# Draw-out air circuit breaker, 1600 A, three poles

**Who and why**
- For builders of low-voltage switchboards. The main breaker must be exchanged without unbolting busbars, so it rides in a fixed cradle.

**Ratings**
- 1600 A, up to 690 V AC, 50/60 Hz, to IEC 60947-2; impulse 12 kV.
- Breaks 50 kA at 400 V (peak 105 kA); carries 42 kA for 1 s.
- At most 350 W lost at 1600 A, cooled by natural air.
- Contacts part within 30 ms of a trip.
- Adjustable overload and short-circuit protection that works without outside supply.

**Use**
- Closing speed must not depend on the operator. Without control power, one person makes it ready within 20 s, with at most 150 N.
- Can be made ready, closed and tripped remotely on 230 V AC.
- Connected, test and disconnected positions; at most 150 N by hand to move between them.
- Must never part its main connections under load. Live parts are covered when it is out.
- 12,000 operations, indoors, greased at service.
- Front IP20 with the switchboard's door shut round it.

**Size and mass**
- At most 330 wide, 375 high and 410 mm deep in service, terminals included.
- At most 45 kg in all; the removable part at most 20 kg, for one fitter.

**Fits**
- Busbars 50 mm wide, 70 mm pitch, drilled to DIN 43673 (13.5 mm holes, 20 mm from the end, 40 mm apart).
- Shelf with four M6 fixings on 140 × 100 mm; M8 earth lug.

**Business**
- 3,000 a year; works cost up to €1,300.
- We are a switchgear works. Tooling must pay back in two years, and assembly is by hand at benches.

## Design

## What 105 kA does to the frame
- The middle terminal stands 95 mm free of its panel, 70 mm from its neighbour. The peak pushes it sideways with 0.87 × 2×10⁻⁷ × 105,000² / 0.07 × 0.095 = 2.6 kN. Ribs therefore tie the terminal pockets of the rear panel to each other.
- The same peak tries to throw the breaker out of its cradle, with an estimated 5.4 kN. The racking drive has to hold that.
- 350 W allows 350 / (3 × 1600²) = 46 µΩ a pole. Conductors of 40 × 16 mm run at 1600 / 640 = 2.5 A/mm².

## Fitting a drive and three poles into the space
| Choice | Taken | Rejected |
|---|---|---|
| Place of racking drive | Bay beside the breaker, 36 mm wide | The same bay laid underneath: 340 + 36 = 376 mm, over the height limit |
| Moving the breaker | Screw | Hand lever: 1.1 kN at 150 N needs 7:1, so 400 mm of hand travel, and a separate lock against 5.4 kN |
| Closing | Charged springs | Direct by hand: the speed would be the operator's |
| Moving contact | Seven sprung fingers a pole | One block: repulsion grows with the square of the current in each spot; seven equal spots cut the total to a seventh |
| Control circuits | Contacts that slide on tracks | Cable and plug: more bench work, and someone must unplug it |

The 1.1 kN comes from the plug-in clusters: six, each with 16 fingers pressed by 15 N, give 1,440 N. A 20° lead-in and friction of 0.3 turn this into 1,440 × tan 37°.

## Three positions, and nothing live in reach
An M12 × 1.75 screw moves a nut by 35 mm in 20 turns. The nut turns a cross shaft, whose two forked cams draw both sides of the carriage 55 mm. The hold-in torque is 5.4 kN × 36 mm = 195 N·m. All of it enters at the shaft's 16 mm right end: 16 × 195,000 / (π × 16³) = 242 MPa, before the notch effect of two pin holes. Half of it crosses to the far cam through 14 mm, at 180 MPa. The first hole, 5 mm wide, leaves 71% of the torsional section modulus, so 342 MPa. The shaft is therefore 42CrMo4, hardened and tempered: it yields in shear at about 0.58 × 750 = 435 MPa, and only the hole's edge may yield sooner.

In test, after 42 mm, the blades stand 28 mm in front of the clusters while the control contacts still touch. In the last position the tracks end too. Rails 40 mm high spread two shutters by 19 mm each on the way in; springs shut them again. The rails then draw out another 120 mm, and the breaker lifts off.

A ramp on the floor lifts a slide that trips the breaker within 5 mm of racking. The clusters part after 7.5 mm.

## Closing hard, tripping lightly
Two nested springs reach 1,100 N over 24 mm. A cam with 17.5 mm of rise over 297° charges them. Its torque near the top is about 1,620 N on the roller × 3.4 mm/rad = 5.5 N·m. At the hand lever's grip, 113 mm away, that is 49 N before friction. The 12 N·m gear motor has twice the torque.

The springs straighten a toggle past centre. A trip lever carries the toggle's other end, so the breaker can open even while it is being closed. An estimated 2 kN holds this lever on a pawl. The force passes the pawl's pivot at 21 × sin 14.5° = 5.3 mm, and the tail is 35 mm long, so in normal service about 300 N at most reaches the half-round trip shaft. A small magnet actuator can turn that. A coupler drops out after each closing, so a held command cannot close again onto a fault.

Swapped supply plugs would make a trip command leave a closed breaker closed, and close an open one that is charged. The tripping coil's economiser therefore takes a plug of four pins from the supply and one of three from the coil, the closing coil's three and two. Whichever plug or economiser is misplaced, one plug then finds no free socket that it fits and reaches.

## Parting 50 kA in air
The carriers swing 18°, with the contacts 90 mm above their pivots: 90 × sin 18° less 3.5 mm of wipe leaves a gap of about 24 mm. Two longer fingers a pole make first and break last, so the arc burns tungsten-copper and spares the silver-nickel. It climbs a runner into 17 fanned steel plates. The gas leaves upward and is turned to the rear.

## What two years of tooling can pay for
A €12,000 die spread over 6,000 breakers adds €2 to a piece used once, but 2 cents to each of the 96 cluster fingers. Most flat metal pieces that are used once or a few times are therefore laser-cut, and the much repeated ones blanked.

| Pieces | Material | Process and what it asks |
|---|---|---|
| Side plates, floor, guides | S235 | Laser and bend; one thickness each |
| Mechanism plates, carriage, rails | S355 | Laser; bearings reamed in a jig |
| Cam, pawls, latch shafts, closing levers | 16MnCr5 | Milled or turned, case-hardened; rounded inside corners |
| Cross shaft, cam shaft, screw | 42CrMo4 | Turned, held on a centre |
| Terminals, conductors | Copper | Sawn bar, milled, silver plated |
| Cluster and contact fingers | Copper | Blanked; flat outlines |
| Arc plates | DC01 | Blanked, tabs staked |
| Casings, carriers, rear panel | BMC | Compression moulding; draft, cored roots. A thermoset does not melt beside the arc |
| Shutters, baffles | GPO-3 laminate | Cut from sheet |
| Cover, column, trip unit housing | PC-ABS V0 | Injection moulding; 2 to 3 mm walls |
| Terminal slices, control plug | PA6-GF30 V0 | Injection moulding; chambers on the core |
| Closing and contact springs | Spring steel | Coiled |

Bought: gear motor, auxiliary switch, coil economisers, magnet, bushes, small springs and fasteners.

## Order of assembly
1. Braze the contacts; fit fingers and springs into the carriers; close the casings over them.
2. Build the mechanism between its two plates and screw it on; pin the links.
3. Add chutes, motor, trip unit, control plug and cover.
4. Fit terminals, clusters and shutters to the rear panel.
5. Set carriage and panel on the floor; close the walls; add racking drive, shield and control terminals; rack the breaker in on its rails.
6. Test interlocks, timing, pole resistance and insulation.

## Check against the brief
| Target | Verdict |
|---|---|
| 330 × 375 × 410 mm | Met: 300 over shaft end and earth bolt, 340, and 370 from lever grip to terminals |
| 45 kg; removable part 20 kg | To be weighed: a like 1600 A draw-out frame has 38 kg, and the removable part here an estimated 16.5 kg |
| 1600 A, 350 W | To be tested; the allowance is 300 W |
| 50 kA, 42 kA for 1 s, 12 kV | Contact force falls short at the peak by the sum below; otherwise to be tested, with the insulation at 690 V |
| Parts within 30 ms | To be tested |
| Protection without outside supply | Set by keys and display, fed by a current transformer on each pole; to be tested |
| Ready in 20 s, 150 N | Six strokes of about 2 s, 49 N before friction; to be timed |
| Remote operation on 230 V | Provided by motor and two coils; the motor charges in 318 / 72 = 4.4 s |
| Closing speed not the operator's | Met: the springs set it |
| Three positions | Met: the lock finds connected, test at 42 mm and disconnected at 55 mm |
| Racking 150 N | An estimated 5 N·m on a 56 mm crank is 89 N; to be tested |
| Never parts under load | Met by geometry while the contacts are sound, with 2.5 mm in hand. Missed with welded contacts: they would not open, and nothing then bars the racking. A sprung bolt in the cradle must lock the racking screw, and only a seated breaker whose pole shaft has fully opened may push it back |
| Live parts covered when out | Met in the disconnected position, where the shutters overlap the openings by 1 mm and the control tracks lie 1 mm deep between ribs 2.3 mm apart. Missed if someone pushes the empty rails back and racks them in: they open the shutters, and only a padlock bars the crank. The sprung bolt on the screw must bar this too, as no breaker then pushes it back |
| 12,000 operations | To be tested |
| IP20 | To be tested. The crank is 12 mm thick, so that its stowage hole of 12.3 mm keeps out the 12.5 mm test sphere while the crank is in use; a crank of 14 mm would leave 14.3 mm open |
| Busbars, shelf, earth | Met: terminals 50 mm wide at 70 mm pitch, with 13.5 mm holes 20 mm from the end and 40 mm apart; four 7 mm holes for M6 on 140 × 100 mm; an M8 earth bolt |
| €1,300 | Not costed, nor are all dies and moulds summed against what they save on 6,000 breakers: both need quotes before release. Laser-cut single pieces, blanked repeats and wiring that never crosses to the cradle serve it |

Weak spots still to be mended:
- **Contact force.** At 15 kA a finger, repulsion is about 4.5×10⁻⁷ × 15,000² = 100 N. The two springs give (34 × 16 + 42 × 25) / 24 = 66 N at the tip. Current in the finger's foot, below its pivot, helps to press the tip on; only the short-circuit test can show whether that is enough. On the two longer fingers the tip sits 38 mm above the pivot, where the same springs give only about 1,594 / 38 = 42 N. Their springs must press at least 100 / 42 = 2.4 times as hard, those of the other five 100 / 66 = 1.5 times; closing springs and trip latch then have to be worked out again.
- **Cluster force.** At the peak each of a cluster's 16 fingers carries 6.6 kA, and is repelled with 4.5×10⁻⁷ × 6,560² = 19 N against 15 N from its spring. The two rows of fingers attract each other, which helps; how much has to be worked out. If it is less than 4 N at each finger's end, the cluster springs must press harder, and the racking force rises with them.
- **Trip margin.** At the fault's peak the trip shaft needs an estimated 0.5 N·m. Where it lets go, the actuator gives 20 N × 30 mm = 0.6 N·m before friction. That is too little in hand: it needs a stronger spring and magnet, sized with friction and the new contact force.
- **Earth springs.** They are sized for 30 kA over 30 ms, so they rely on the fault being cleared quickly. A delayed trip upstream could burn them off and leave the frame live: current and time have to be worked out, and springs and earth strap given the section to match.

Open points, as the model below still lacks all these changes:
- Holding up its release: the screw's bolt, contact and cluster springs, trip actuator, earth path; besides these, the quotes for works cost and tooling.

design.py (build123d, millimetres) builds the pieces and their assembly, and ends with product, the parts list, where each made piece names the folder of its shop programs. Its other words: bodies: what moves as one, the first standing still; joins: how the copies of a body hold; joints: a tree, each at 0 in the pose drawn; stops: copies that meet at the end of a range; loops: pins that close a linkage; couples: gears, screws, belts and cables; followers: pushed along until they touch; springs: their two ends; cables: drawn only; order: each copy with the way it comes from, and how far; show: about six seconds of the product at work; yearly: how many are made in a year; spec: the ratings, loads, sizes and flows of such a product; drives: what moves each axis; tools: tool points with their payload; harnesses: wires and cables with their ends, holds and runs, cut to length. Part 1 of 8:

FILE: design.py
"""Draw-out air circuit breaker: three poles, 1600 A, 690 V. Drawn racked in, open and discharged."""
import math

from build123d import *

# Datum of all housings: x = 0 on the middle pole, y = 0 at the side plates' front edge, z = 0 under them.
# Linkages lie in side view: their points are P(y, z), their angles turn about +x.
P = Vector


def polar(radius, angle):
    return P(radius, 0).rotate(Axis.Z, angle)


def swung(point, angle, centre=P(0, 0)):
    return centre + (point - centre).rotate(Axis.Z, angle)


def heading(way):
    return math.degrees(math.atan2(way.Y, way.X))


def meet(a, ra, b, rb, side):
    """The pin that lies ra from a and rb from b: left of the line from a to b (side 1), or right of it (-1)."""
    d = (b - a).length
    return a + polar(ra, heading(b - a) + side * math.degrees(math.acos((ra * ra + d * d - rb * rb) / (2 * ra * d))))


# ---------------------------------------------------------------- general
DRAFT = 0.5
WALL, BLEND = 2.5, 0.8  # thermoplastic walls, and the radius of their inside corners
PLATE = 3  # steel plates
RUN = 0.06  # off the shaft of a running fit
TIGHT = 0.03  # onto the shaft of a press fit
GAP = 0.3  # between plates that slide on each other
SIDES = (-1, 1)
RATED_AMPS, POLE_PITCH = 1600, 70
POLES = (-POLE_PITCH, 0, POLE_PITCH)
BETWEEN_POLES = (-POLE_PITCH / 2, POLE_PITCH / 2)
CLEAR = {2.9: 3.2, 3: 3.4, 3.5: 4, 4: 4.5, 5: 5.5, 6: 6.6, 8: 9}  # clearance holes by screw
PRESS = {3: 2.98, 4: 3.98, 5: 4.98, 6: 5.98, 8: 7.98}  # reamed seats of pressed dowel pins
PILOT = {2.9: 2.3, 3.5: 2.8}  # for thread-forming screws
PAN_HEAD = {2.9: (5.5, 2.4), 3: (5.6, 2.4), 3.5: (6.6, 2.9), 4: (8, 3.1), 5: (9.5, 3.7)}
CAP_HEAD = {5: (8.5, 4), 6: (10, 5)}
INSERT = {4: (5.6, 8), 5: (6.4, 9.5), 6: (8, 8)}  # knurled brass inserts by thread: hole, length
SHEET_NUT, SHEET_NUT_SHANK = (8.5, 3.8), (6.5, 2.5)  # M5 press-in nuts for sheet: diameter and height of body and shank
E_CLIP = {5: (11, 0.7), 6: (12, 0.7), 8: (16, 1), 9: (18.5, 1.1)}  # DIN 6799 by groove: outside, thickness
WASHER, LOCK_WASHER = {4: (9, 4.3, 0.8), 5: (10, 5.3, 1), 8: (16, 8.4, 1.6)}, {4: (7.6, 4.1, 0.9), 5: (9.2, 5.1, 1.2)}  # ISO 7089 and DIN 127 B by screw: outside, bore, thickness
SPRING_PIN, NECK_TIP, PAWL_SPRING_D, PAWL_SPRING_SPAN = 3, 2, 4, 23  # the small return springs and their pins

# ---------------------------------------------------------------- cradle frame
HEIGHT, DEPTH = 340, 222
WALL_X = 121  # inner faces of the left plate and the inner wall
OUTER_X = WALL_X + PLATE
RIGHT_X = 157  # inner face of the right plate
DECK_Z, DECK_T = 285, 3
DECK_TOP = DECK_Z + DECK_T
DECK_Y = (-4, 42, 66)  # front edge, floor of the notches, rear edge
FLOOR_Z, FLOOR_T, FLOOR_DEPTH = 2.5, 2.5, 155
FLOOR_TOP = FLOOR_Z + FLOOR_T
FLOOR_FLANGE = (24, 135, 21)  # from y, to y, top
FLOOR_SCREWS = [P(y, 14) for y in (36, 51, 98, 123)]
FIXING_HOLES = [(x, y) for x in (-70, 70) for y in (45, 145)]  # it stands by itself, and is bolted into the switchboard here with M6
FIXING_D, FLOOR_PAD_D = 7, 20  # a pad under each hole bears on the shelf
# Two earth springs wipe the breaker's cheeks in all three positions; 27 mm2 each bears 30 kA for 30 ms
EARTH_SPRING_T, EARTH_SPRING_TOP, EARTH_SPRING_SET = 2.5, 21, 1.5  # so many degrees further out when free: 1 mm and 50 N
EARTH_FINGER = [(100.5, 132), (100.5, 122), (103.8, 86), (98.8, 75)]  # root, knee, crown and lead-in
EARTH_SCREWS = [(s * 91.5, y) for s in SIDES for y in (137.5, 149.5)]
SIDE_FOOT = [(0, 0), (FLOOR_DEPTH, 0), (FLOOR_DEPTH, 7), (DEPTH, 7)]
SIDE_CROWN = [(DEPTH, 276), (182, HEIGHT), (62, HEIGHT), (37, 292), (37, DECK_TOP + 0.2, 0), (DECK_Y[1], DECK_TOP + 0.2, 0), (DECK_Y[1], DECK_Z, 0), (9, DECK_Z), (9, 275), (0, 275)]
INNER_CROWN = [(DEPTH, 270), (196, 270), (196, 255), (DECK_Y[2], 255), (DECK_Y[2], DECK_Z), (1, DECK_Z), (1, 280), (-10, 280), (-10, FLOOR_Z)]
REAR_FLANGE = (13, 262, 23)  # from z, to z, width
PANEL_SCREW_X, PANEL_SCREW_Z = 112, (58, 146, 250)
REAR_TIE_Z, REAR_TIE_SCREW_Z = (8, 43), (21, 35)
GRIP_Y, GRIP_PROUD = 124, 2
GRIP_UPPER, GRIP_LOWER = (50, 298, 328), (41, 255, 298)  # half length, from z, to z
GRIP_OPENING = (GRIP_Y - 36, GRIP_Y + 36, 260, 292)
GRIP_TROUGH, GRIP_WALL = (25, 283), 1.7  # its depth and the top of its walls
GRIP_SILL, GRIP_TILT = GRIP_OPENING[2] - GRIP_WALL, 6  # its lower rim hooks over the outside of the plate, and it is swung in about that edge
SIGHT_WINDOW = (101, 145, 124.5, 145)
SPARE_HOLES = {14: [(58, 293)], 10: [(190, 280)], 8: [(185, 260), (69, 280)],
               6: [(137, 153), (23, 97)],
               5: [(86, 233), (89, 179), (186, 75), (36, 68), (141, 14), (27, 11)],
               4: [(23.5, 194), (23.5, 172.5), (23.5, 151), (33.5, 184), (33.5, 162.5)]}  # for door and cable interlocks, by diameter
KNOCKOUT_AT, KNOCKOUT_D, KNOCKOUT_ARCS = P(97, 239), 22, ((-120, 80), (100, 170))  # a scored knock-out for a cable
EARTH_AT = P(185, 55)  # M8 earth bolt in the right plate
BAY_POSTS = [P(200, 20), P(200, 240), P(30, 256), P(30, 189)]  # the last guides the padlock slide
POST_D = 12
SIDE_GUIDE_SCREWS = [P(20, 52.5), P(62, 52.5)]
SIDE_GUIDE_T, SUNK_PROUD = 10, 0.5
SIDE_GUIDE_SEAT = 1.5  # under its inserts

# ---------------------------------------------------------------- top shield and control terminals
SHIELD_Y = (DECK_Y[2], 188)
SHIELD_ROWS = (80, 180)
GRIP_SCREW_IN = 11  # from the side plate
GRIP_BOSS, GRIP_BOSSES = 7.5, list(zip(SHIELD_ROWS, (WALL - PLATE - GRIP_PROUD, WALL)))  # for the shield's screws: their depth, place and root
BARRIER_X = (*BETWEEN_POLES, WALL_X + PLATE / 2)
SHIELD_SEATS = [(x, y) for x in (GRIP_SCREW_IN - WALL_X, *BARRIER_X) for y in SHIELD_ROWS]
SHIELD_PEGS = [(BARRIER_X[1], SHIELD_ROWS[0])]
SHIELD_LUGS, SHIELD_LUG, GRIP_REACH = [P(y, 333) for y in (88, 168)], (21, 8, 5), 17  # screwed to the right plate, they shut its grip in: length, width and hook
SHIELD_SCREWS = [p for p in SHIELD_SEATS if p not in SHIELD_PEGS]
SEAT_Z = GRIP_UPPER[2]
BARRIER_H = 72
SWITCH_RIBS = (116, 127, 138, 149)  # seats for position switches
CROSS_RAIL = (-120, 153, 313, 24, 6)  # from x, to x, middle z, height, depth
CROSS_RAIL_T, CROSS_RAIL_HAT = 0.8, (12, 18)  # its floor and mouth: the flanks slope to clear the brake's die
CROSS_RAIL_SCREWS = (-60, 138)
HOLDER_HALF, HOLDER_ROOF_HALF, HOLDER_Y, HOLDER_TOP = 98, 83, 58, 335
HOLDER_RIBS, HOLDER_RIB_T, HOLDER_FIN = [s * (half - 1.8) for half in (HOLDER_ROOF_HALF, HOLDER_HALF) for s in SIDES], 1.6, 3
HOLDER_SCREW = (89.5, 42, 294)
SHIELD_PILOTS = [(x, CROSS_RAIL[2]) for x in CROSS_RAIL_SCREWS] + [(s * HOLDER_SCREW[0], HOLDER_SCREW[2]) for s in SIDES]
DECK_SCREWS = [(s * 83.5, 62.5) for s in SIDES]
TIE_EYES, TIE_EYE, DECK_RIB = [(x, DECK_Z - 2) for x in (112.5, 117.5)], (2.6, 2.2), (107, 110.5)  # for cable ties, beside a rib under the deck
BRIDGE_HOLE, BRIDGE_UNDER = (102, 122, 48, 64), DECK_TOP + 5  # under the cable bridge
SLICE_PITCH, SLICE_FRONT, SLICE_STEP, SLICE_TIER = 10, 26, 3, 14.5
ENTRY_X, ENTRY_Z = 2.2, (3.6, 10.9)  # each tier has two square openings under two round ones
SLOTS_X = [(k - 7.5) * SLICE_PITCH for k in range(16)]
SLICES_X = [SLOTS_X[k] for k in (3, 4, 7, 8, 9, 10, 12, 13, 14, 15)]
SLICE_HALF, SLICE_DEPTH, SLICE_WALL, LID_T = SLICE_PITCH / 2 - 0.1, HOLDER_Y - SLICE_FRONT, 1.2, 0.9
TIERS = [P(k * SLICE_STEP + 2.6, k * SLICE_TIER + SLICE_WALL + 0.08) for k in range(3)]  # front lower corner of each tier's clamp
CLAMP_L, CLAMP_H, CLAMP_HALF, CLAMP_T = 12, 11.9, 3.7, 0.3
TRACK_T, TRACK_H, TRACK_PITCH, TRACK_Y = 0.8, 1.6, SLICE_PITCH / 3, (2, 53.6)  # each tier runs on under the deck, from connected to just past test
TRACKS_X = [(k - 1) * TRACK_PITCH for k in range(3)]
TRACK_RIBS, TRACK_RIB = [(k - 1.5 * len(SLOTS_X)) * TRACK_PITCH for k in range(3 * len(SLOTS_X) + 1)], (1, 57.5, 2.6)  # between the tracks: width, end and height
STEM_W, STEMS_Y = 2.4, (20.2, 25.2, 25.2)  # from each tier down to its track
LABEL_T = 0.25

# ---------------------------------------------------------------- rear panel, clusters and shutters
PANEL_Z, PANEL_WEB, PANEL_RIM, PANEL_SHELF_Z = (44, 270), 5, 14, 215
PANEL_NOTCHES = [(72, 95), (103, 196), (233, 256)]  # in both its edges
UPPER_Z, LOWER_Z = 165, 75  # middles of the two rows of conductors
TERMINALS = [(x, z) for z in (UPPER_Z, LOWER_Z) for x in POLES]
BAR_W, BAR_T = 40, 16  # 2.5 A/mm2
TERMINAL_W, TERMINAL_Y = 50, (202, 322)
BAR_END = (13.5, 20, 40)  # bar end 50 (DIN 43673): two holes, the first one's distance from the end, their pitch
BLOCK_L, BLOCK_H, BLOCK_SCREW_X = 15, 14, 11  # fixing block on each conductor
BLOCK_RISE = (BAR_T + BLOCK_H) / 2
TERMINAL_BLOCKS = [(x, z + s * BLOCK_RISE) for x, z in TERMINALS for s in SIDES]
TERMINAL_SCREWS = [(x + s * BLOCK_SCREW_X, z) for x, z in TERMINAL_BLOCKS for s in SIDES]
BLADE_TIP, BLADE_BEVEL, TERMINAL_BEVEL = 194, 3, 1.5
CLUSTER_FINGERS, CLUSTER_T, CLUSTER_PITCH, CLUSTER_BACK, BOW_T = 8, 5, 5.1, 17, 0.6
BOW_SET = 2  # degrees that its tongues are bent further than they sit: 15 N on each end of each finger
CAGE_W, CAGE_T, CAGE_Y = 45, 1.5, (0.3, 35.2)  # a non-magnetic sleeve clamps the two rows to each other, so that the cluster floats with its blade
POCKET_W, POCKET_H = CAGE_W + 1, CAGE_W + 2.5
SCREEN_Y, SCREEN_T = 177, 3
SCREEN_BACK = SCREEN_Y + SCREEN_T
SCREEN_SCREWS = [(x, z) for x in BETWEEN_POLES for z in (112, 128)]
SHUTTER_T, SHUTTER_LIFT, SHUTTER_STUD_X, SHUTTER_LEG_X = 3, 19, 103, 94
SHUTTER_BACK = SCREEN_Y - 0.2
SHUTTER_STUD_Z = {1: (156, 181), -1: (52, 77)}  # upper, lower
SHUTTER_STUDS = [(s * SHUTTER_STUD_X, z) for pair in SHUTTER_STUD_Z.values() for s in SIDES for z in pair]
SHUTTER_PIN_X, SHUTTER_PIN_Z = 116.5, {1: 200, -1: 35}
STUD_D, STUD_L, STUD_HEAD, STUD_SLOT = 7, 3.3, (14, 1.7), (1.2, 1)  # shoulder, head and slot of the guide studs
SHUTTER_HEAD, SHUTTER_BEVEL = (11, 2.5), 2.5  # the bevels on the shut legs make a mouth of 7 for the rails' points
STUD_TAIL, STUD_UPSET, SHUTTER_THREAD, WASHER_T = 5, 0.8, 9, 1.6

# ---------------------------------------------------------------- guides, carriage and rails
RACK_TRAVEL, TEST_TRAVEL, RAIL_TRAVEL, LIFT_OFF = 55, 42, 120, 110
GUIDE_Y, GUIDE_Z, GUIDE_T, GUIDE_BEND, GUIDE_LEG = (30, 94), (87.5, 150.5), 2.5, 2, 10.5
GUIDE_SCREWS = [P(78, 115), P(42.5, 121), P(42.5, 99)]  # in shear, and tapped in the web, since the carriage runs close behind it
CARRIAGE_X, RAIL_PLAY = 113.7, 0.1  # inner face
RAIL_X = CARRIAGE_X - RAIL_PLAY - PLATE
RAIL_Y, RAIL_Z, RAIL_H = (23, 217), 111, 40
RAIL_TOP = RAIL_Z + RAIL_H / 2
RAIL_STUDS, TRACK_ROLLER_D = [P(51, 109), P(83, 109)], 11  # each rail runs on two rollers
PULL_PIN_AT = P(30, 115)
CARRY_PINS, CARRY_SEAT, CARRY_COLLAR = [P(56, 126), P(144, 126)], 93.6, (12, RAIL_X - 0.2)  # the collars centre the breaker between the rails
CARRY_SHANK = PRESS[8] + 0.04
LATCH_AT, LATCH_LIFT, LATCH_RIDE = P(76, 139.5), 9, 7  # let go, its tooth rides flat on the rail and bridges the pins' notches
LATCH_BACK = (21, 68, GUIDE_Z[1] - GUIDE_T - 0.5)  # from y, to y, top: the guide holds it down until the test position
LATCH_NOTCH = ((31, 14), (45, 20))  # place and lean of the notch's walls: square to the latch, so that the racking force cannot lift it
LATCH_SPRING = (P(88, 137), 20)  # its pin, and the way to its anchor

# ---------------------------------------------------------------- racking drive and column
# The racking drive holds the breaker in against 5.4 kN at the peak of a short circuit: 195 N m at the cross shaft's right end
CROSS_AT, CROSS_END = P(165, 139), -133
CROSS_D, CROSS_HUB_D, CAM_PIN_D = 14, 16, 12
SLEEVE_L = 212
CAM_PIN_AT, TIE_AT = P(162, 103), P(164.5, 45)  # the carriage's pins, which run in the cams, and its tie bar
CAM_IN = heading(CAM_PIN_AT - CROSS_AT)
CAM_REACH = CAM_PIN_AT - P(RACK_TRAVEL, 0) - CROSS_AT
CROSS_SWING = CAM_IN - heading(CAM_REACH)
BAY_X = (OUTER_X + RIGHT_X) / 2
BAY_W = RIGHT_X - OUTER_X
SCREW_Z, RELEASE_Z, CRANK_Z = 91.5, 63.5, 36.5
SCREW_D, SCREW_PITCH = 12, 1.75
NUT_DROP, NUT_L, NUT_Z = 35, 20, (-23, 19)  # the traveller's pin under the cross shaft, its length and height
NUT_TRAVEL = 2 * NUT_DROP * math.tan(math.radians(CROSS_SWING / 2))
NUT_AT = CROSS_AT + P(NUT_TRAVEL / 2, -NUT_DROP)
SCREW_Y = (-3, NUT_AT.X + NUT_L / 2)
BULKHEAD_T = 5
BULKHEAD_Y = (6, NUT_AT.X - NUT_TRAVEL - NUT_L / 2 - BULKHEAD_T)
BULKHEAD_Z, TENON_Z = (24, 106), (70, 96)
BUSH = (12, 18, 8, 24, 3)  # bore, outside, length, flange, its thickness
COLLAR_AF, COLLAR_L, COLLAR_PIN = 19, 12, 5
LEVER_HUB, HUB_PINS = (28, 22), (5, 16)  # two pins share the torque
COLLAR_Y = BULKHEAD_Y[0] + BULKHEAD_T + 0.1
RACK_LEVER_X, RACK_LEVER_T = 125, 5
ROCKER_AT, BAR_LEVER_X = P(60, 128), 143.3
RELEASE_TRAVEL, PADLOCK_TRAVEL, PADLOCK_T, SHACKLE_D = 5, 12, 5, 6.5
RELEASE_NECK, RELEASE_D, RELEASE_SEAT = -14, 6, 8
# Three-position lock: a ball between release rod and position rod keeps the button in until the next groove comes
BALL_D, DETENT_FLOOR, POSITION_GROOVE, RELEASE_GROOVE = 5, 4.4, 4.2, 3.8  # the grooves' diameter and widths
POSITION_Z = RELEASE_Z + 10.2
DETENT_T, DETENT_BLOCK, DETENT_SCREWS = 12, (-14, 14, 51, 79), [(s * 9.5, 56) for s in SIDES]
BALL_AT = P(BULKHEAD_Y[1] - DETENT_T / 2, RELEASE_Z + (RELEASE_D - RUN + BALL_D) / 2)
BALL_DROP = (RELEASE_D - RUN - DETENT_FLOOR) / 2
TEST_SWING = CAM_IN - heading(CAM_PIN_AT - P(TEST_TRAVEL, 0) - CROSS_AT)
NUT_STATIONS = (0, NUT_TRAVEL / 2 + NUT_DROP * math.tan(math.radians(TEST_SWING - CROSS_SWING / 2)), NUT_TRAVEL)  # connected, test, disconnected
RELEASE_CLIPS = (BULKHEAD_Y[0] + BULKHEAD_T, BULKHEAD_Y[1] - DETENT_T - RELEASE_TRAVEL - E_CLIP[5][1])
PADLOCK_PIN = P(ROCKER_AT.X + PADLOCK_TRAVEL / 2, BAY_POSTS[3].Y)
PADLOCK_SPRING = (PADLOCK_PIN + P(13, 0), 0)
COLUMN_X, COLUMN_Y, COLUMN_Z = (WALL_X, RIGHT_X + PLATE), -30, (22, 284.7)
PADLOCK_POCKET = (16, 171, 207, 6)  # half width, from z, to z, depth
CRANK_POCKET = (15.5, 26, 104.5, 4)
DIAL_Z, DIAL, DIAL_T, DIAL_SEAT = 137.5, (-17.5, 17.5, -14.5, 14.5), 1.2, 1  # the position plate, about its middle
TICK_PITCH, TICK_X = 10, (0, 2.5)
ARROW_X, ARROW_POCKET, ARROW_T = -8, (12.5, 26.4, 3.4), 2.8  # the pocket's width, height and depth
POINTER_AT, POINTER_T, POINTER_PIN = P(192, DIAL_Z), 2, CROSS_AT + polar(32, 90 + CROSS_SWING / 2)
POINTER_X, POINTER_TIP = BAY_X + ARROW_X - POINTER_T / 2, P(COLUMN_Y + 0.6, DIAL_Z + TICK_PITCH)
TICK_SWING = 180 - heading(POINTER_TIP - POINTER_AT)
COLUMN_SCREWS, COLUMN_NUT = [P(9, 122), P(9, 236)], 7.7  # and their nuts' seats under the heads
CRANK_D, CRANK_FOLDS, CRANK_OUT, CRANK_ARM_T = 12, (24, 80), 245, 5  # the crank folds straight to be stowed; its empty hole keeps out a sphere of 12.5
CRANK_SLOT = CRANK_ARM_T + 0.2
CRANK_HEX, SOCKET_PILOT = 8, (8.2, 10)  # its hexagon, and the hole that the socket is broached from
CRANK_NECK, CRANK_TIP = 170, (198, 206)  # in use, its arm turns 14 in front of the disconnected breaker

# ---------------------------------------------------------------- front cover
COVER_HALF, COVER_Y, COVER_Z = 97.5, -39, (21, 240.5)
HOOD_HALF, HOOD_Y, HOOD_TOP = 96.8, -36, 282.3
COVER_WALL = 2  # of cover and hood at their rims
HATCH_HALF, HOOD_BARBS = 93, (-20, 20)  # the cover is open under the hood, whose tongue snaps in there
FLANGE_HALF, FLANGE_Y, FLANGE_Z = 110, (36, 43), (20, 246)
FASCIA, FASCIA_Y = (-37, 95.5, 24, 232), -46
FASCIA_SLOPE, FASCIA_BLEND, BEVEL = 15, 14, 0.7  # its sides, its top and bottom, and the depth of the bevels round its openings
FLANGE_STEP, FLANGE_STEP_DEPTH = (99.5, 33, 107, 45), 0.6  # the flange's lower corners are sunk: inner edge, its height, and the top of the slope
COVER_SCREWS = [(s * 104, z) for s in SIDES for z in (57, 202)]
CLIP_SCREWS = [(s * 103, 240) for s in SIDES]
CLIP_T = 1.5
BUTTON_X, BUTTON_Z, BUTTON_W, BUTTON_TRAVEL, CLOSE_TRAVEL = 22.3, 159.5, 17.2, 6, 5
WINDOW, PANE_T = (-31, 31, 110, 126), 0.8
FLAG_X = (13, 30)
NAMEPLATE = (-31, 31, 45, 93)
BADGE = (50, 87, 205, 218)
KEYLOCK_AT, KEYLOCK_D = (-14, 187), 28
LEVER_SLOT = (35.8, 45.2, 32, 232.5)
RESET_AT, RESET_D, RESET_TRAVEL, RESET_BOSS = (-87, 227.5), 6.6, 7, COVER_Y + 8

# ---------------------------------------------------------------- trip unit
TRIP_X, TRIP_HALF, TRIP_Z, TRIP_Y = -64.3, 26.2, (31.5, 213.5), (-38, 15)
TRIP_SEAM, RATING_TOP = 65, 39
NAIL_NOTCH, PLUG_EAR = (10, 1.5, 1.2), (6.6, 1.4, 2.4)  # the service cover's notch: width, height, depth; the rating plug's ears: place, width, height
DISPLAY = (-19.5, 12, 147, 159.5)  # from the unit's middle
KEYS = [(u, z) for z in (86.5, 74.5) for u in (-16.7, 0, 16.7)]
KEY_W, LAMP_D, SCROLL_KEY = 7, 2, (12.5, 19.5, 137.5, 141)
SWITCHES, SWITCH_H = [*KEYS, (sum(SCROLL_KEY[:2]) / 2, sum(SCROLL_KEY[2:]) / 2)], 2.1  # tactile switches on the board
KEYPAD_FEET = [(-8.3, 80.5), (8.3, 80.5), (21.5, 133)]
LAMPS = [(15.8, z) for z in (146.5, 153, 159.5)] + [(-15.6 + 5.8 * k, 140) for k in range(5)] + [(-17 + 6.8 * k, 126) for k in range(6)]
BOARD_Y, BOARD_T, BOARD_SEAT, BOARD_SCREWS = -30, 1.6, 2.1, [(0, 104), (0, 196)]
BOARD, BOARD_R = [(23.5, TRIP_Z[1] - 4), (-23.5, TRIP_Z[1] - 4), (-23.5, 59), (-10, 59), (-10, 49), (7.5, 49), (7.5, 34.2), (23.5, 34.2)], 1  # notched for two screws
RATING_AT, RATING_PITCH, RATING_BODY, RATING_LEAD, RATING_SOCKET = (15.5, 36.3), 10.16, (2.4, 6.3), 0.6, 0.8  # the plug's resistor 0207 codes the rated current; its leads are the plug's pins
RATING_PINS = [(RATING_AT[0] + s * RATING_PITCH / 2, RATING_AT[1]) for s in SIDES]
SENSOR_HEADER, CONTROL_HEADER, ACTUATOR_HEADER = (12, 115), (15, 205), (19, 190.5)  # on the board's back: JST PHD 12, PH 6 and PH 2
SENSOR_SOCKET, CONTROL_SOCKET = (-9, 88, 6), (-14, 196, 3)  # Micro-Fit panel sockets in the case's back: place and columns
SOCKET_Y, SOCKET_PANEL, SOCKET_H, SOCKET_ARM, SOCKET_BARB = (-12, 5), 2, 8.9, (0.8, 0.9, 4), 0.5  # wire end and mouth off the wall's inside; gap, thickness and width of a snap arm
MICRO_FIT, VH = (3, 0.9, 6.9, 6), (3.96, 0, 8.5, 7)  # Molex Micro-Fit 3.0 and JST VH plugs: pitch, extra length, width, depth in the socket
SEAL_SCREW, TEST_PORT, SOCKET_CAP = (-16.7, 53), (0, 53), (14, 53.5)  # a pin through the port presses the trip-test switch
CAP_D, CAP_SEAT = 12, 0.8
TRIP_MOUNTS = [(0, 44), (-16, 218)]
TRIP_EAR = (-22, 18)  # carries the actuator
# Trip actuator: its magnet holds the plunger with 37 N against a spring of 28 N; a pulse in the winding halves that hold
ACTUATOR_X, ACTUATOR_Y, ACTUATOR_D, ACTUATOR_BORE, ACTUATOR_L, ACTUATOR_BASE = -57, TRIP_Y[1] - PLATE, 22, 19, 24, 4
ACTUATOR_SCREWS, ACTUATOR_PORT = [(s * 7, 0) for s in SIDES], (6, 12)  # the leads' hole: diameter, height
ACTUATOR_HATCH = 8  # under that hole in the case's top: the leads' plug passes it
MAGNET_T, POLE_FACE, PLUNGER_NECK, PLUNGER_STEM, PLUNGER_POCKET = 1.5, 8, 9, 6, (5.5, 16)
NECK_PLAY = 0.15  # the plunger bears in cap and bobbin, and cannot cock in the short cap alone
ACTUATOR_CAP = ACTUATOR_L - PLATE
ACTUATOR_TURNS, ACTUATOR_WIRE, ACTUATOR_AMPS = 750, 0.18, 0.5  # 24 ohm on 12 V

# ---------------------------------------------------------------- casings and poles
CASE_HALF, CASE_Z = 105, (22, 246)
CASE_Y = (59, 108, 155)  # front, split, rear
CHAMBER_HALF, CHAMBER_FLOOR, CHAMBER_Y = 29, 48, (64, 130, 149)  # front, lower rear and upper rear face
THROAT_HALF, THROAT_Z, CHUTE_SEAT = 25.5, 180, 186  # the chutes stand on two ledges
LAP_T, LAP_L, LAP_FOOT = 1.8, 12, 84  # each chamber's side walls run on past the split into rebates: 18 of creepage to the cheeks
LINK_T, LINK_SLOT = 5, (-3.4, 2.4, 129, 158)  # the link nearly fills the only opening in a chamber's front wall
EYE_POCKET, LUG_POCKET = (-11, 11, 143.8, 158.3), (-9, 9, 126, 141)
CASE_BOLTS = [(x, z) for x in BETWEEN_POLES for z in (34, 122, 176, 236)]
CASE_BOLT_SEAT = 149.5
CHEEK_SCREWS, LIFTING_EYE = [P(53, 35), P(53, 175), P(133, 35), P(144, 108)], P(72, 254)  # steel cheeks on both sides
CHEEK_FOOT = FLOOR_TOP + 2  # nothing on the breaker hangs lower
CHUTE_SCREW_Y = (55, 150.5)
PLUG_SCREWS, PLUG_Y = [(s * 100.5, 258.5) for s in SIDES], 56
PLUG_FRONT, PLUG_FLOOR, PLUG_TOP, PLUG_HALF = 44.5, 264.5, 281.5, 88
PLUG_COVER_T, PLUG_COVER_SCREWS = 1, [(s * 84, 272) for s in SIDES]
LEAF_T, LEAF_W, LEAF_HUMP, LEAF_TAIL, LEAF_CROWN = 0.4, 1.2, 2, 40, 48  # the plug's contacts
LEAF_SET = 12  # degrees that their knees stand open when free: the crown gives 1.2 and presses with 1.6 N
PLUG_COMB, PLUG_CHAMBER = (36, 269), 1.9  # front and top of the walls that part the soldered tails: 6 of creepage
TIE_SHELF, SHELF_TIE_Y, TIE_SLOT = (24, PLUG_FLOOR - 1.7, PLUG_FLOOR - 0.2), 28, (3, 3.2)  # each slice's wires are tied to this shelf: its front, underside and top
TIE_SLOTS = [(x + SLICE_PITCH / 2, SHELF_TIE_Y) for x in SLOTS_X[:-1]]
PLUG_KEY, PLUG_FIN = (84, 86), 2.2  # two keys under the deck centre the plug between its fins
SENSOR_Y, SENSOR_COVER_T = 136, 1.5
# The supply core of 4.8 mm2 saturates 41 degrees into each half wave at 1600 A: 0.18 A rms flow into the trip unit's 13 V clamp and leave 0.5 W in the hot winding
SENSOR_TURNS, SENSOR_WIRE, SENSOR_AMPS = 2400, 0.25, 0.18
MEASURING_TURNS, MEASURING_WIRE = 3600, 0.14  # the air-cored coil behind it measures
SENSOR_Z, MEASURING_Z, WINDING_BUILD = (1.2, 7.4), (7.4, 14), 1.5  # the two windings in their case
CORE_RING, POTTING_Z = (3.7, 5.2), 18  # the cores' faces off the bar, and the level of the resin that seals the windings
SENSOR_RIM, SENSOR_NOTCH = 9.7, 6  # the case's outside off the bar; the leads leave by a notch in it, cast into the resin
DUCT_AT, DUCT = (-80.5, 35), (21, 10, 2)  # the sensor loom and its plug pass under the left pole
TROUGH_Y, TROUGH_Z = CASE_Y[2] - 11.5, (CASE_Z[0] + 19.5, LOWER_Z - 22.5)  # it lies in a trough under the sensor cover
CARRIER_AT = P(CASE_Y[1], LOWER_Z)
FINGER_AT, LUG_AT = P(119, 138), P(88, 142)  # with the contacts closed
FINGERS, FINGER_T, FINGER_PITCH, FINGER_ROCK = 7, 5, 5.8, 6.5  # 3.5 mm of wipe, of which the play of pins and bearings takes 1
FINGERS_X = [(k - (FINGERS - 1) / 2) * FINGER_PITCH for k in range(FINGERS)]
ARCING_X = [FINGERS_X[2], FINGERS_X[4]]  # these two are longer: they make first and break last
FINGER_HEEL, FINGER_BACK, SHIM_T = P(111, 119), 114, 0.5
LEDGE_Y = swung(FINGER_HEEL, -FINGER_ROCK, FINGER_AT).X
CARRIER_TOP, GAS_SEAL_T, GAS_SEAL_SCREWS = 95, 1.5, [(s * 24.1, -5.5) for s in SIDES]
CARRIER_FACE, BUFFER_SPAN, BUFFER_W = -13.5, (55, 85), 8  # its legs open against two rubber wedges, which give 1.1
BRAID_D, BRAID_ROWS, BRAID_SLOT = 5.7, (-9, -3, 3, 9), (3, 4)  # four braids of 16 mm2 a finger; the slots take their pressed ends
BRAID_END_W, BRAID_LEAN = 26, (8, 17)  # they lean rearward at foot and head, pass the carrier's pivot, and bend to a radius of 10 diameters
BRAID_HEAD, BRAID_FOOT = P(116.5, 111), P(CHAMBER_Y[1] - BLOCK_L - BRAID_END_W / 2, LOWER_Z - BAR_T / 2)
CONDUCTOR_MITRE = 20  # the lower conductor's end clears them
CONTACT_Y, TIP_T, TIP_L = 132, 2, 10
MAIN_TIP, ARCING_TIP = P(CONTACT_Y - TIP_T, UPPER_Z - BAR_T / 2), P(CONTACT_Y - TIP_T + 0.4, UPPER_Z + 6)  # their lower corners on the fingers
RUNNER_FOOT, ARCING_CONTACT = 5, (18, 13)  # above the conductor's middle; the fixed arcing contact lies in a notch there
CONTACT_SPRING_D, CONTACT_SPRING_L, CONTACT_WIRE = 4.2, 18, 0.8
SPRING_TIPS = [swung(P(FINGER_BACK - 0.2, z), -FINGER_ROCK, FINGER_AT) for z in (154, 163)]
ARC_PLATES, ARC_T, ARC_FAN, ARC_CENTRE, ARC_R = 17, 2, 1.35, P(103, 52), (140, 184)  # fanned about a centre below
ARC_ANGLES = [(k - (ARC_PLATES - 1) / 2) * ARC_FAN for k in range(ARC_PLATES)]
ARC_HALF, ARC_TABS, CHEEK_T = 25.8, ((14, 22), (32, 40)), 2
ARC_STAKE = 0.4  # the tabs' ends are spread so far over the cheeks
HORN_ANGLE, HORN_TABS, HORN_H, HORN_FOOT = ARC_ANGLES[-1] + ARC_FAN, ((5, 11), (18, 26)), 32, P(12, -6)  # takes the arc over from the fingers
BAFFLE_Z, BAFFLE_Y, CHEEK_TOP = 238.5, (67, 141), 244

# ---------------------------------------------------------------- stored-energy mechanism
FRAME_X = 14  # inner faces of the two mechanism plates
FRAME_OUT = FRAME_X + PLATE
FRAME_SCREWS = [(x, z) for x in BETWEEN_POLES for z in (46, 202)]
FRAME_POSTS = [P(-22, 35), P(22, 33), P(38, 208)]
SHELF_Z, SHELF_HOLE = 226, 11.5  # carries the coils
CORE_T, TWIN_X, REAR_LINK_X, DRIVE_X = 6, 3.2, 6.4, 10.3  # middle links, and the inner faces of the pairs beside them
FLAG_ARM_X, PADDLE_X, OUTER_LAYER_X, RATCHET_X, LEVER_X, PAWL_T = 20.6, 21.5, 25, 30.2, 38.5, 4
SHAFT_AT, SHAFT_D, SHAFT_HALF, SHAFT_PLAY = P(42, 168), 14, 82, 0.25  # pole shaft
BEARING_X, BEARING_W, BEARING_H, BEARING_CAP_T, BEARING_SCREW_Z = 49.5, 9, 37, 22, 13.5  # its two outer bearings
BEARING_SCREWS = [(s * BEARING_X, SHAFT_AT.Y + t * BEARING_SCREW_Z) for s in SIDES for t in SIDES]
THROW, LOBE_OPEN, FLAG_CRANK, AUX_CRANK = 23, -97, 190, -140  # its levers
LINK_PIN, EYE_R, HUB_R, KNEE_ROLLER_T = 6, 6, 10, 4
TOGGLE_L, POLE_LINK_L = 26, 32
CARRIER_PIN_D, CARRIER_EYE = 6.06, 6.1  # the coiled pin, 6.25 when free, springs out to this between the carrier's lugs; the link's eye on it
HOOK_AT, TOGGLE_SET = P(7, 180), P(6, 154)  # trip lever, and its toggle pin when latched
KNEE_SET = TOGGLE_SET + polar(TOGGLE_L, 1.5)  # closed, 2 past centre
LOBE_AT = SHAFT_AT + polar(THROW, LOBE_OPEN)
SHAFT_SWING = heading(meet(SHAFT_AT, THROW, KNEE_SET, TOGGLE_L, 1) - SHAFT_AT) - LOBE_OPEN
KNEE_R = (KNEE_SET - HOOK_AT).length
KNEE_AT = meet(HOOK_AT, KNEE_R, LOBE_AT, TOGGLE_L, -1)
HOOK_SWING = heading(KNEE_SET - HOOK_AT) - heading(KNEE_AT - HOOK_AT)
TOGGLE_AT = swung(TOGGLE_SET, -HOOK_SWING, HOOK_AT)
TOGGLE_WAY = heading(KNEE_AT - TOGGLE_AT)
TOGGLE_STOP = TOGGLE_AT + swung(P(12, EYE_R + 2), TOGGLE_WAY)
BACKSTOP = 0.8  # the steel stops stand so far behind the buffers, and hold the mechanism until its links are pinned
HOOK_STOP = TOGGLE_AT + polar(EYE_R + 2 + BACKSTOP, heading(TOGGLE_AT - HOOK_AT) - 80)
LUG_R = (LUG_AT - CARRIER_AT).length
LUG_CLOSED = meet(CARRIER_AT, LUG_R, swung(LOBE_AT, SHAFT_SWING, SHAFT_AT), POLE_LINK_L, -1)
LUG_OPEN = meet(CARRIER_AT, LUG_R, LOBE_AT, POLE_LINK_L, -1)
CARRIER_SWING = heading(LUG_OPEN - CARRIER_AT) - heading(LUG_CLOSED - CARRIER_AT)
FINGER_OPEN = swung(FINGER_AT, CARRIER_SWING, CARRIER_AT)
FLAG_PIN = SHAFT_AT + polar(THROW, FLAG_CRANK)
OPEN_STOP = FLAG_PIN + polar(EYE_R + LINK_PIN / 2 + BACKSTOP, FLAG_CRANK - math.degrees(math.acos((HUB_R - EYE_R) / THROW)))
OPENING_ANCHOR, OPENING_SPRING_X, OPENING_SPRING_D, OPENING_WIRE = P(22, 212), 30.5, 10, 1.4
HOOK_REACH = (LINK_PIN + OPENING_WIRE) / 2
OPENING_CLIP = OPENING_SPRING_X + OPENING_SPRING_D / 2 + 0.2
OPENING_SPRING = [pin + (pin - other).normalized() * HOOK_REACH for pin, other in ((FLAG_PIN, OPENING_ANCHOR), (OPENING_ANCHOR, FLAG_PIN))]
OPENING_SPRING_L = (OPENING_SPRING[1] - OPENING_SPRING[0]).length
CAM_AT, CAM_SHAFT_D, CAM_BASE, CAM_PEAK, ROLLER_D = P(3, 84), 12, 9, 26.5, 12
KEYWAY, KEY_SEAT = (4, CAM_SHAFT_D / 2 + 1.8), CAM_SHAFT_D / 2 - 2.5  # DIN 6885: width and reach in the hub, floor in the shaft
RATCHET_BORE, LEVER_JOURNAL = 11.95, 11.9  # the cam shaft steps down outward, so that cam and bush pass over the ratchet's seat
CAM_FIXTURE = P(2, -14.5)  # a hole in the cam holds it for milling
CAM_DWELL, CAM_CREST, CHARGED, CAM_EDGE = 10, 307, 318, 326  # degrees of the cam's turn
CAM_FALL, CREST_R = 2.4, 12  # past the crest the springs turn the cam on against its friction
DRIVE_AT = P(-22, 126)  # closing lever
ROLLER_AT = CAM_AT - P(CAM_BASE + 1 + ROLLER_D / 2, 0)  # discharged, it stays clear of the cam: a roller at the lever's toe lands on the closing buffer
TOE_AT, CLOSING_BUFFER_D, KNEE_LEAD = P(-6, 51), 20, 0.85  # it takes the 2 J of lever, rod and springs in 1.4; the knee runs so far ahead of the lever
BUFFER_AT = TOE_AT + polar((ROLLER_D + CLOSING_BUFFER_D) / 2 - 0.2, -15)
DRIVE_SWING = heading(ROLLER_AT - DRIVE_AT) - heading(meet(DRIVE_AT, (ROLLER_AT - DRIVE_AT).length, CAM_AT, CAM_PEAK + ROLLER_D / 2, -1) - DRIVE_AT)
SPRING_FOOT, SPRING_HEAD = P(45, 31), P(45, 127)  # the two closing springs give 15 J, of which an idle closing needs 3.7; the rest closes onto a fault
MAIN_SPRING_D, MAIN_WIRE, SEAT_RISE, ROD_DROP = 27, 4, 4.5, 10.5
MAIN_COILS, MAIN_FREE = 9.5, 91.5
MAIN_SPRING_L = SPRING_HEAD.Y - SPRING_FOOT.Y - SEAT_RISE - ROD_DROP
NESTED_D, NESTED_WIRE, NESTED_COILS, NESTED_FREE = 18, 2.5, 15, 93  # the inner spring
NESTED_SEAT_D, NESTED_RISE = 18.6, 2  # its two seats centre the outer one
NESTED_L = MAIN_SPRING_L - 2 * NESTED_RISE
GUIDE_TUBE_D, GUIDE_TUBE_L, GUIDE_ROD_D, SPIGOT_L = 12.5, 51, 9, 4
FOOT_PINS = [SPRING_FOOT + P(y, 0) for y in (-5, 3)]
PIVOT_D, HOOK_PIVOT_D, JOURNAL_D, STUD_SEAT = 10, 12, 8, 6
TRIP_AT, CLOSE_AT, LATCH_D, LATCH_TURN, PADDLE_L = P(-20, 188), P(-20, 175), 8, 15, 22  # half-round latch shafts
TRIP_TILT, CLOSE_TILT, TAIL_CLEAR = 17.5, 15, 0.3  # their flats at rest: they bite 0.7 and 0.6, and let go after 10 and 9 degrees
PADDLE_STOP, SEAT_FLAT = P(11, 197), 3  # the pin that each paddle rests on, and the flats of arm and finger off the axis
PADDLE_ARM_Z, PADDLE_SPRING = 199, (P(-20, 202), 0)
# Anti-pumping: button and coil swing the loose closing paddle, whose coupler pushes the closing shaft's arm. A closed breaker or a turned trip shaft
# pushes the coupler off the arm, and it drops in again only when the paddle has come back
COUPLER_AT, COUPLER_NOSE, COUPLER_BITE, COUPLER_THROW = P(-18, 146), P(-11.5, 165), 1.4, 5.5
COUPLER_X, COUPLER_T, COUPLER_SPRING_X, COUPLER_SPRING = 18.4, 2.5, 22.7, (P(-12.8, 169.2), -71)
TRIP_FINGER, HORN_LEAN, ARM_HUB, COUPLER_EYE = P(-9, 178.5), 25, 6, 4.05
CATCH_AT, CATCH_THROW, CATCH_NOSE_R = P(7, 210), 14, 3.5  # opening pawl
CATCH_NOSE, CATCH_ELBOW, CATCH_T = polar(21, -51), P(17, -3), 8  # its hook holds 2 kN, and 6.4 kN at the peak of a short circuit
CATCH_FACE, CATCH_CROWN = -36.5, 12  # of the trip lever: crowned to this radius, it throws the pawl off evenly, up to a friction of 0.25
HOOK_RIM = (CATCH_AT + swung(CATCH_NOSE, CATCH_THROW) - HOOK_AT).length - CATCH_NOSE_R
CATCH_STOP, CATCH_SPARE = P(-7, 191), 1  # its stop pin lets it swing so many degrees clear of the rim
HOOK_SPRING = (HOOK_AT + polar(10, -16), 86)
CATCH_SPRING = (CATCH_AT + swung(CATCH_ELBOW, CATCH_THROW), -90, 24)
FLAG_AT, FLAG_R = P(0, 120), 41.5
PROP_THROW, STOP_PIN_R, STOP_PIN_SET = 9, 15, 20  # closing pawl and the ratchet's pin that it holds
PROP_FOOT = CAM_AT + polar(STOP_PIN_R, STOP_PIN_SET) + polar(6, 100) - FLAG_AT
PROP_KNEE = P(-2, 26)
PROP_REST, PROP_STOP = 0.7, P(9.8, 103.7)  # it waits on its stop pin, so far short of the shaft
PROP_PIN = P(19.5, -19.5)
PROP_SPRING = (FLAG_AT + swung(PROP_PIN, -PROP_REST), -90, 19.5)
TEETH, RATCHET_R, RATCHET_ROOT, LEVER_SWING = 14, 24, 20, 58  # two teeth a stroke
STROKE = 2 * 360 / TEETH
FREE_TEETH = (9, 10)  # left out: the sixth stroke ends just past the crest, and the lever of a charged breaker swings free
HOLDING_T = 1.5  # the holding pawl's wheel, which has all its teeth
HOLDING_X = RATCHET_X - HOLDING_T
PAWL_PIVOT, PAWL_TIP = polar(32, -38), P(21.3, -1)  # from the cam shaft; the drive pawl stands opposite
PAWL_WAY = heading(PAWL_TIP - PAWL_PIVOT)

PAWL_EAR, PAWL_BORE = P(0, -8.5), 8
HOLDING_SEAT, HOLDING_FLANGE = 12, 20  # of the studs that take a blow
PAWL_SPRINGS = [(CAM_AT + swung(PAWL_PIVOT + swung(PAWL_EAR, PAWL_WAY), a), PAWL_WAY + a - 15) for a in (0, 180)]
LEVER_SPRING, LEVER_SPRING_X = (CAM_AT + P(33, 0), P(32, 34)), 47
GRIP_Z, GRIP_PINS = (149, 231.5), [P(-35, 165), P(-35, 212)]
COIL_X, COIL_D, COIL_H, COIL_BASE, COIL_STROKE, CORE_D, COIL_SCREW_Y = 28, 26, 44, 6, 5, 10, 9
STRAP_AT, STRAP_W, STRAP_ARCH = P(65, 15), 12, 7  # the earth strap, and its screw in the right cheek
RAMP_T, RAMP_H, RAMP_CREST = 5, 8, 13  # it lifts the interlock slide 3, of which 2.1 trip the breaker
INTERLOCK_TOE, INTERLOCK_PIN, INTERLOCK_STUDS = P(50.5, 15.5), P(-10, 196.8), [P(0, 42), P(0, 170)]
INTERLOCK_LIFT, RAMP_SLOPE = 3.4, 25  # it has tripped by 5 mm of racking; the clusters part after 7.5
MOTOR_Y, MOTOR_TOP, MOTOR_SCREWS = 50, 132, [(55, 137), (93.5, 57)]
MOTOR_CAN, MOTOR_CAN_Y, MOTOR_SOCKET = (72, 45.5), (-24, 40), (86.5, 33)  # its earth lead leaves the can's rear end; a JST VH 3 socket is sunk in the gearbox's top
BOND_AT, BOND_Y, BOND_EAR, RING_T = (52, 24), CASE_Y[0] - 2 * PLATE, 4, 0.8  # the M4 screw for that lead's ring, where the earth strap is so much wider
AUX_X, AUX_Y, AUX_SCREWS, AUX_TRAVEL, AUX_OVERTRAVEL = 79.5, 14, [(62, 187), (76, 187)], 4, 1.5
AUX_WELLS, AUX_WELL_Y = [[(57.5 + 9 * k, z) for z in (149, 161.5, 174)] for k in range(4)], -14  # terminals of its four changeover contacts
AUX_TAB = (4.8, 0.8, 6.5)  # a flat tab to DIN 46244 in each
CASE_POSTS = [([(TRIP_X + u, z) for u, z in TRIP_MOUNTS], TRIP_Y[1]), (AUX_SCREWS, AUX_Y)]  # places and seat
ECONOMISERS, ECONOMISER_Y, ECONOMISER = [(s * 22, 239.5) for s in SIDES], CHUTE_SCREW_Y[0] - 5, (34, 22, 14)  # one behind each coil: width, height and depth
ECONOMISER_HOLE = 12  # off its middle, so that a driver passes between the coils
ECONOMISER_SOCKETS = {"supply": (-10.5, (4, 3)), "coil": (1, (3, 2))}  # JST VH in its face: place toward its screw, and pins for the shunt and the closing coil
ECONOMISER_SCREWS = [(x - s * ECONOMISER_HOLE, z) for s, (x, z) in zip(SIDES, ECONOMISERS)]
FRONT_INSERTS = [(COVER_SCREWS + CLIP_SCREWS, FLANGE_Y[1]), (PLUG_SCREWS, PLUG_Y), *CASE_POSTS, (ECONOMISER_SCREWS, ECONOMISER_Y)]
FRONT_INSERT_COUNT = sum(len(places) for places, _ in FRONT_INSERTS)
AUX_TIP = SHAFT_AT + polar(THROW, AUX_CRANK) - P(EYE_R, 0)

# ---------------------------------------------------------------- cable tie mounts
MOUNT_W, MOUNT_T, MOUNT_H, MOUNT_REACH, MOUNT_PILOT = 8, 1.5, 5, 8.5, 9.5  # its width, foot and bridge; from its screw to its tie; the depth of the screw's hole
LOOM_POSTS = {"sensors": (-78, 51, 66, -1), "trip unit": (-66, 42, 214, 1), "motor": (88, 43, 196.5, -1), "auxiliary": (60, 20, 223.5, 1)}  # on the front casing: the screw, and the tie above or below it
TROUGH_MOUNTS = [(x, sum(TROUGH_Z) / 2) for x in BETWEEN_POLES]
MOUNT_COUNT = len(LOOM_POSTS) + len(TROUGH_MOUNTS)


# ---------------------------------------------------------------- sketches
def rect(u0, u1, v0, v1, r=0):
    return outline([(u0, v0), (u1, v0), (u1, v1), (u0, v1)], r)


def grown(box, by):
    return box[0] - by, box[1] + by, box[2] - by, box[3] + by


def outline(points, r=0):
    """A polygon with its corners rounded by r; a third number on a corner is its own radius."""
    radii = [p[2] if isinstance(p, tuple) and len(p) > 2 else r for p in points]
    corners = [P(*tuple(p)[:2]) for p in points]
    if sum(a.cross(b).Z for a, b in zip(corners, corners[1:] + corners[:1])) < 0:
        corners, radii = corners[::-1], radii[::-1]
    with BuildSketch(mode=Mode.PRIVATE) as sketch:
        Polygon(*corners, align=None)
        for radius in sorted(set(radii) - {0}):
            fillet([v for v in sketch.vertices() if any(k == radius and (P(v) - c).length < 1e-6 for c, k in zip(corners, radii))], radius)
    return sketch.sketch


def discs(points, d):
    with BuildSketch(mode=Mode.PRIVATE) as sketch:
        with Locations(*points):
            Circle(d / 2)
    return sketch.sketch


def disc(d, at=(0, 0)):
    return discs([at], d)


def windows(points, w, h, r=0):
    with BuildSketch(mode=Mode.PRIVATE) as sketch:
        with Locations(*points):
            RectangleRounded(w, h, r) if r else Rectangle(w, h)
    return sketch.sketch


def plug_length(family, columns):
    return columns * family[0] + family[1]


def hexagon(across_flats):
    with BuildSketch(mode=Mode.PRIVATE) as sketch:
        RegularPolygon(across_flats / 2, 6, major_radius=False)
    return sketch.sketch


def lever(*eyes):
    """Circles (centre, radius), each joined to the next by its two tangents."""
    with BuildSketch(mode=Mode.PRIVATE) as sketch:
        for (a, ra), (b, rb) in zip(eyes, eyes[1:]):
            a, b = P(a), P(b)
            way, spread = heading(b - a), math.degrees(math.acos((ra - rb) / (b - a).length))
            with BuildLine():
                ThreePointArc(*(a + polar(ra, way + t) for t in (spread, 180, -spread)))
                Line(a + polar(ra, way - spread), b + polar(rb, way - spread))
                ThreePointArc(*(b + polar(rb, way + t) for t in (-spread, 0, spread)))
                Line(b + polar(rb, way + spread), a + polar(ra, way + spread))
            make_face()
    return sketch.sketch


def slot(a, b, width):
    return lever((a, width / 2), (b, width / 2))


def sector(r0, r1, a0, a1, centre=P(0, 0)):
    with BuildSketch(mode=Mode.PRIVATE) as sketch:
        with BuildLine():
            ThreePointArc(*(centre + polar(r1, a) for a in (a0, (a0 + a1) / 2, a1)))
            Line(centre + polar(r1, a1), centre + polar(r0, a1))
            ThreePointArc(*(centre + polar(r0, a) for a in (a1, (a0 + a1) / 2, a0)))
            Line(centre + polar(r0, a0), centre + polar(r1, a0))
        make_face()
    return sketch.sketch


def arc_slot(radius, a0, a1, width, centre=P(0, 0)):
    return sector(radius - width / 2, radius + width / 2, a0, a1, centre) + discs([centre + polar(radius, a) for a in (a0, a1)], width)


def folded(points, t, r):
    """The section of sheet t thick along a middle line, bent to the inside radius r."""
    line, left, right = [P(*p) for p in points], [], []
    ways = [heading(b - a) for a, b in zip(line, line[1:])]
    for p, before, after in zip(line, ways[:1] + ways, ways + ways[-1:]):
        bend = (after - before + 180) % 360 - 180
        out = polar(t / 2 / math.cos(math.radians(bend / 2)), before + bend / 2 + 90)
        left.append(((p + out).X, (p + out).Y, bend and r + t * (bend < 0)))
        right.append(((p - out).X, (p - out).Y, bend and r + t * (bend > 0)))
    return outline(left + right[::-1])


def eased(sketch, r=2.2):
    """Rounds the inside corners of a plate that is hardened."""
    with BuildSketch(mode=Mode.PRIVATE) as rounded:
        add(sketch)
        offset(amount=r)
        offset(amount=-r)
    return rounded.sketch


def half_round(d, way):
    """What is left of a latch shaft: the half that lies toward way."""
    return disc(d) & Rot(Z=way) * rect(0, d, -d, d)


def flatted_bore(way):
    """Tight on a latch shaft's shallow flat, which lies opposite way."""
    return disc(LATCH_D - 0.02) & Rot(Z=way) * rect(-SEAT_FLAT, LATCH_D, -LATCH_D, LATCH_D)


def keyed_bore(d):
    return disc(d) + rect(0, KEYWAY[1], -KEYWAY[0] / 2, KEYWAY[0] / 2)


def latch_tail(shaft, root, tilt, throw):
    """A pawl's tail from root to the half-round shaft, seen from its pivot. On the way back its ramp lifts the shaft's edge, and its land holds that up."""
    reach, r = shaft.length, LATCH_D / 2
    face = heading(shaft) - math.degrees(math.asin(r / reach))
    heel = polar((P(reach, 0) + polar(r, 90 + tilt)).length - 0.15, -throw)
    tip = Rot(Z=face) * outline([(reach - 9, 0), (reach - TAIL_CLEAR, 0), polar(reach - TAIL_CLEAR, -0.4 * throw), heel, (reach - 9, -6)])
    return tip + lever(root, (swung(P(reach - 9, -3.2), face), 3.1))


def anchor(spring):
    """The fixed pin of a small return spring: (its moving pin, its way, and its span if that is not the usual one)."""
    pin, way, span = (*spring, PAWL_SPRING_SPAN)[:3]
    return pin + polar(span, way)


# ---------------------------------------------------------------- features; a drafted one narrows from a to b, where r rounds it
def pad(plane, sketch, a, b, draft, mode, r=0):
    start, way = plane.offset(a), plane.z_dir * math.copysign(1, b - a)
    if not draft:
        extrude(start * sketch, abs(b - a), dir=way, mode=mode)
        return
    faces = [f if f.normal_at().Z > 0 else -f for f in (sketch if b > a else sketch.mirror(Plane.XZ)).faces()]
    solids = [Solid.extrude_taper(f, (0, 0, abs(b - a)), draft) for f in faces]
    if r:
        solids = [s.fillet(r, s.faces().sort_by(Axis.Z)[-1].edges()) for s in solids]
    add([Plane(start.origin, start.x_dir, way) * s for s in solids], mode=mode)


def pad_x(sketch, a, b, draft=0, r=0):
    pad(Plane.YZ, sketch, a, b, draft, Mode.ADD, r)


def pad_y(sketch, a, b, draft=0, r=0):
    pad(Plane.XZ, sketch, -a, -b, draft, Mode.ADD, r)


def pad_z(sketch, a, b, draft=0, r=0):
    pad(Plane.XY, sketch, a, b, draft, Mode.ADD, r)


def cut_x(sketch, a, b, draft=0, r=0):
    pad(Plane.YZ, sketch, a, b, draft, Mode.SUBTRACT, r)


def cut_y(sketch, a, b, draft=0, r=0):
    pad(Plane.XZ, sketch, -a, -b, draft, Mode.SUBTRACT, r)


def cut_z(sketch, a, b, draft=0, r=0):
    pad(Plane.XY, sketch, a, b, draft, Mode.SUBTRACT, r)
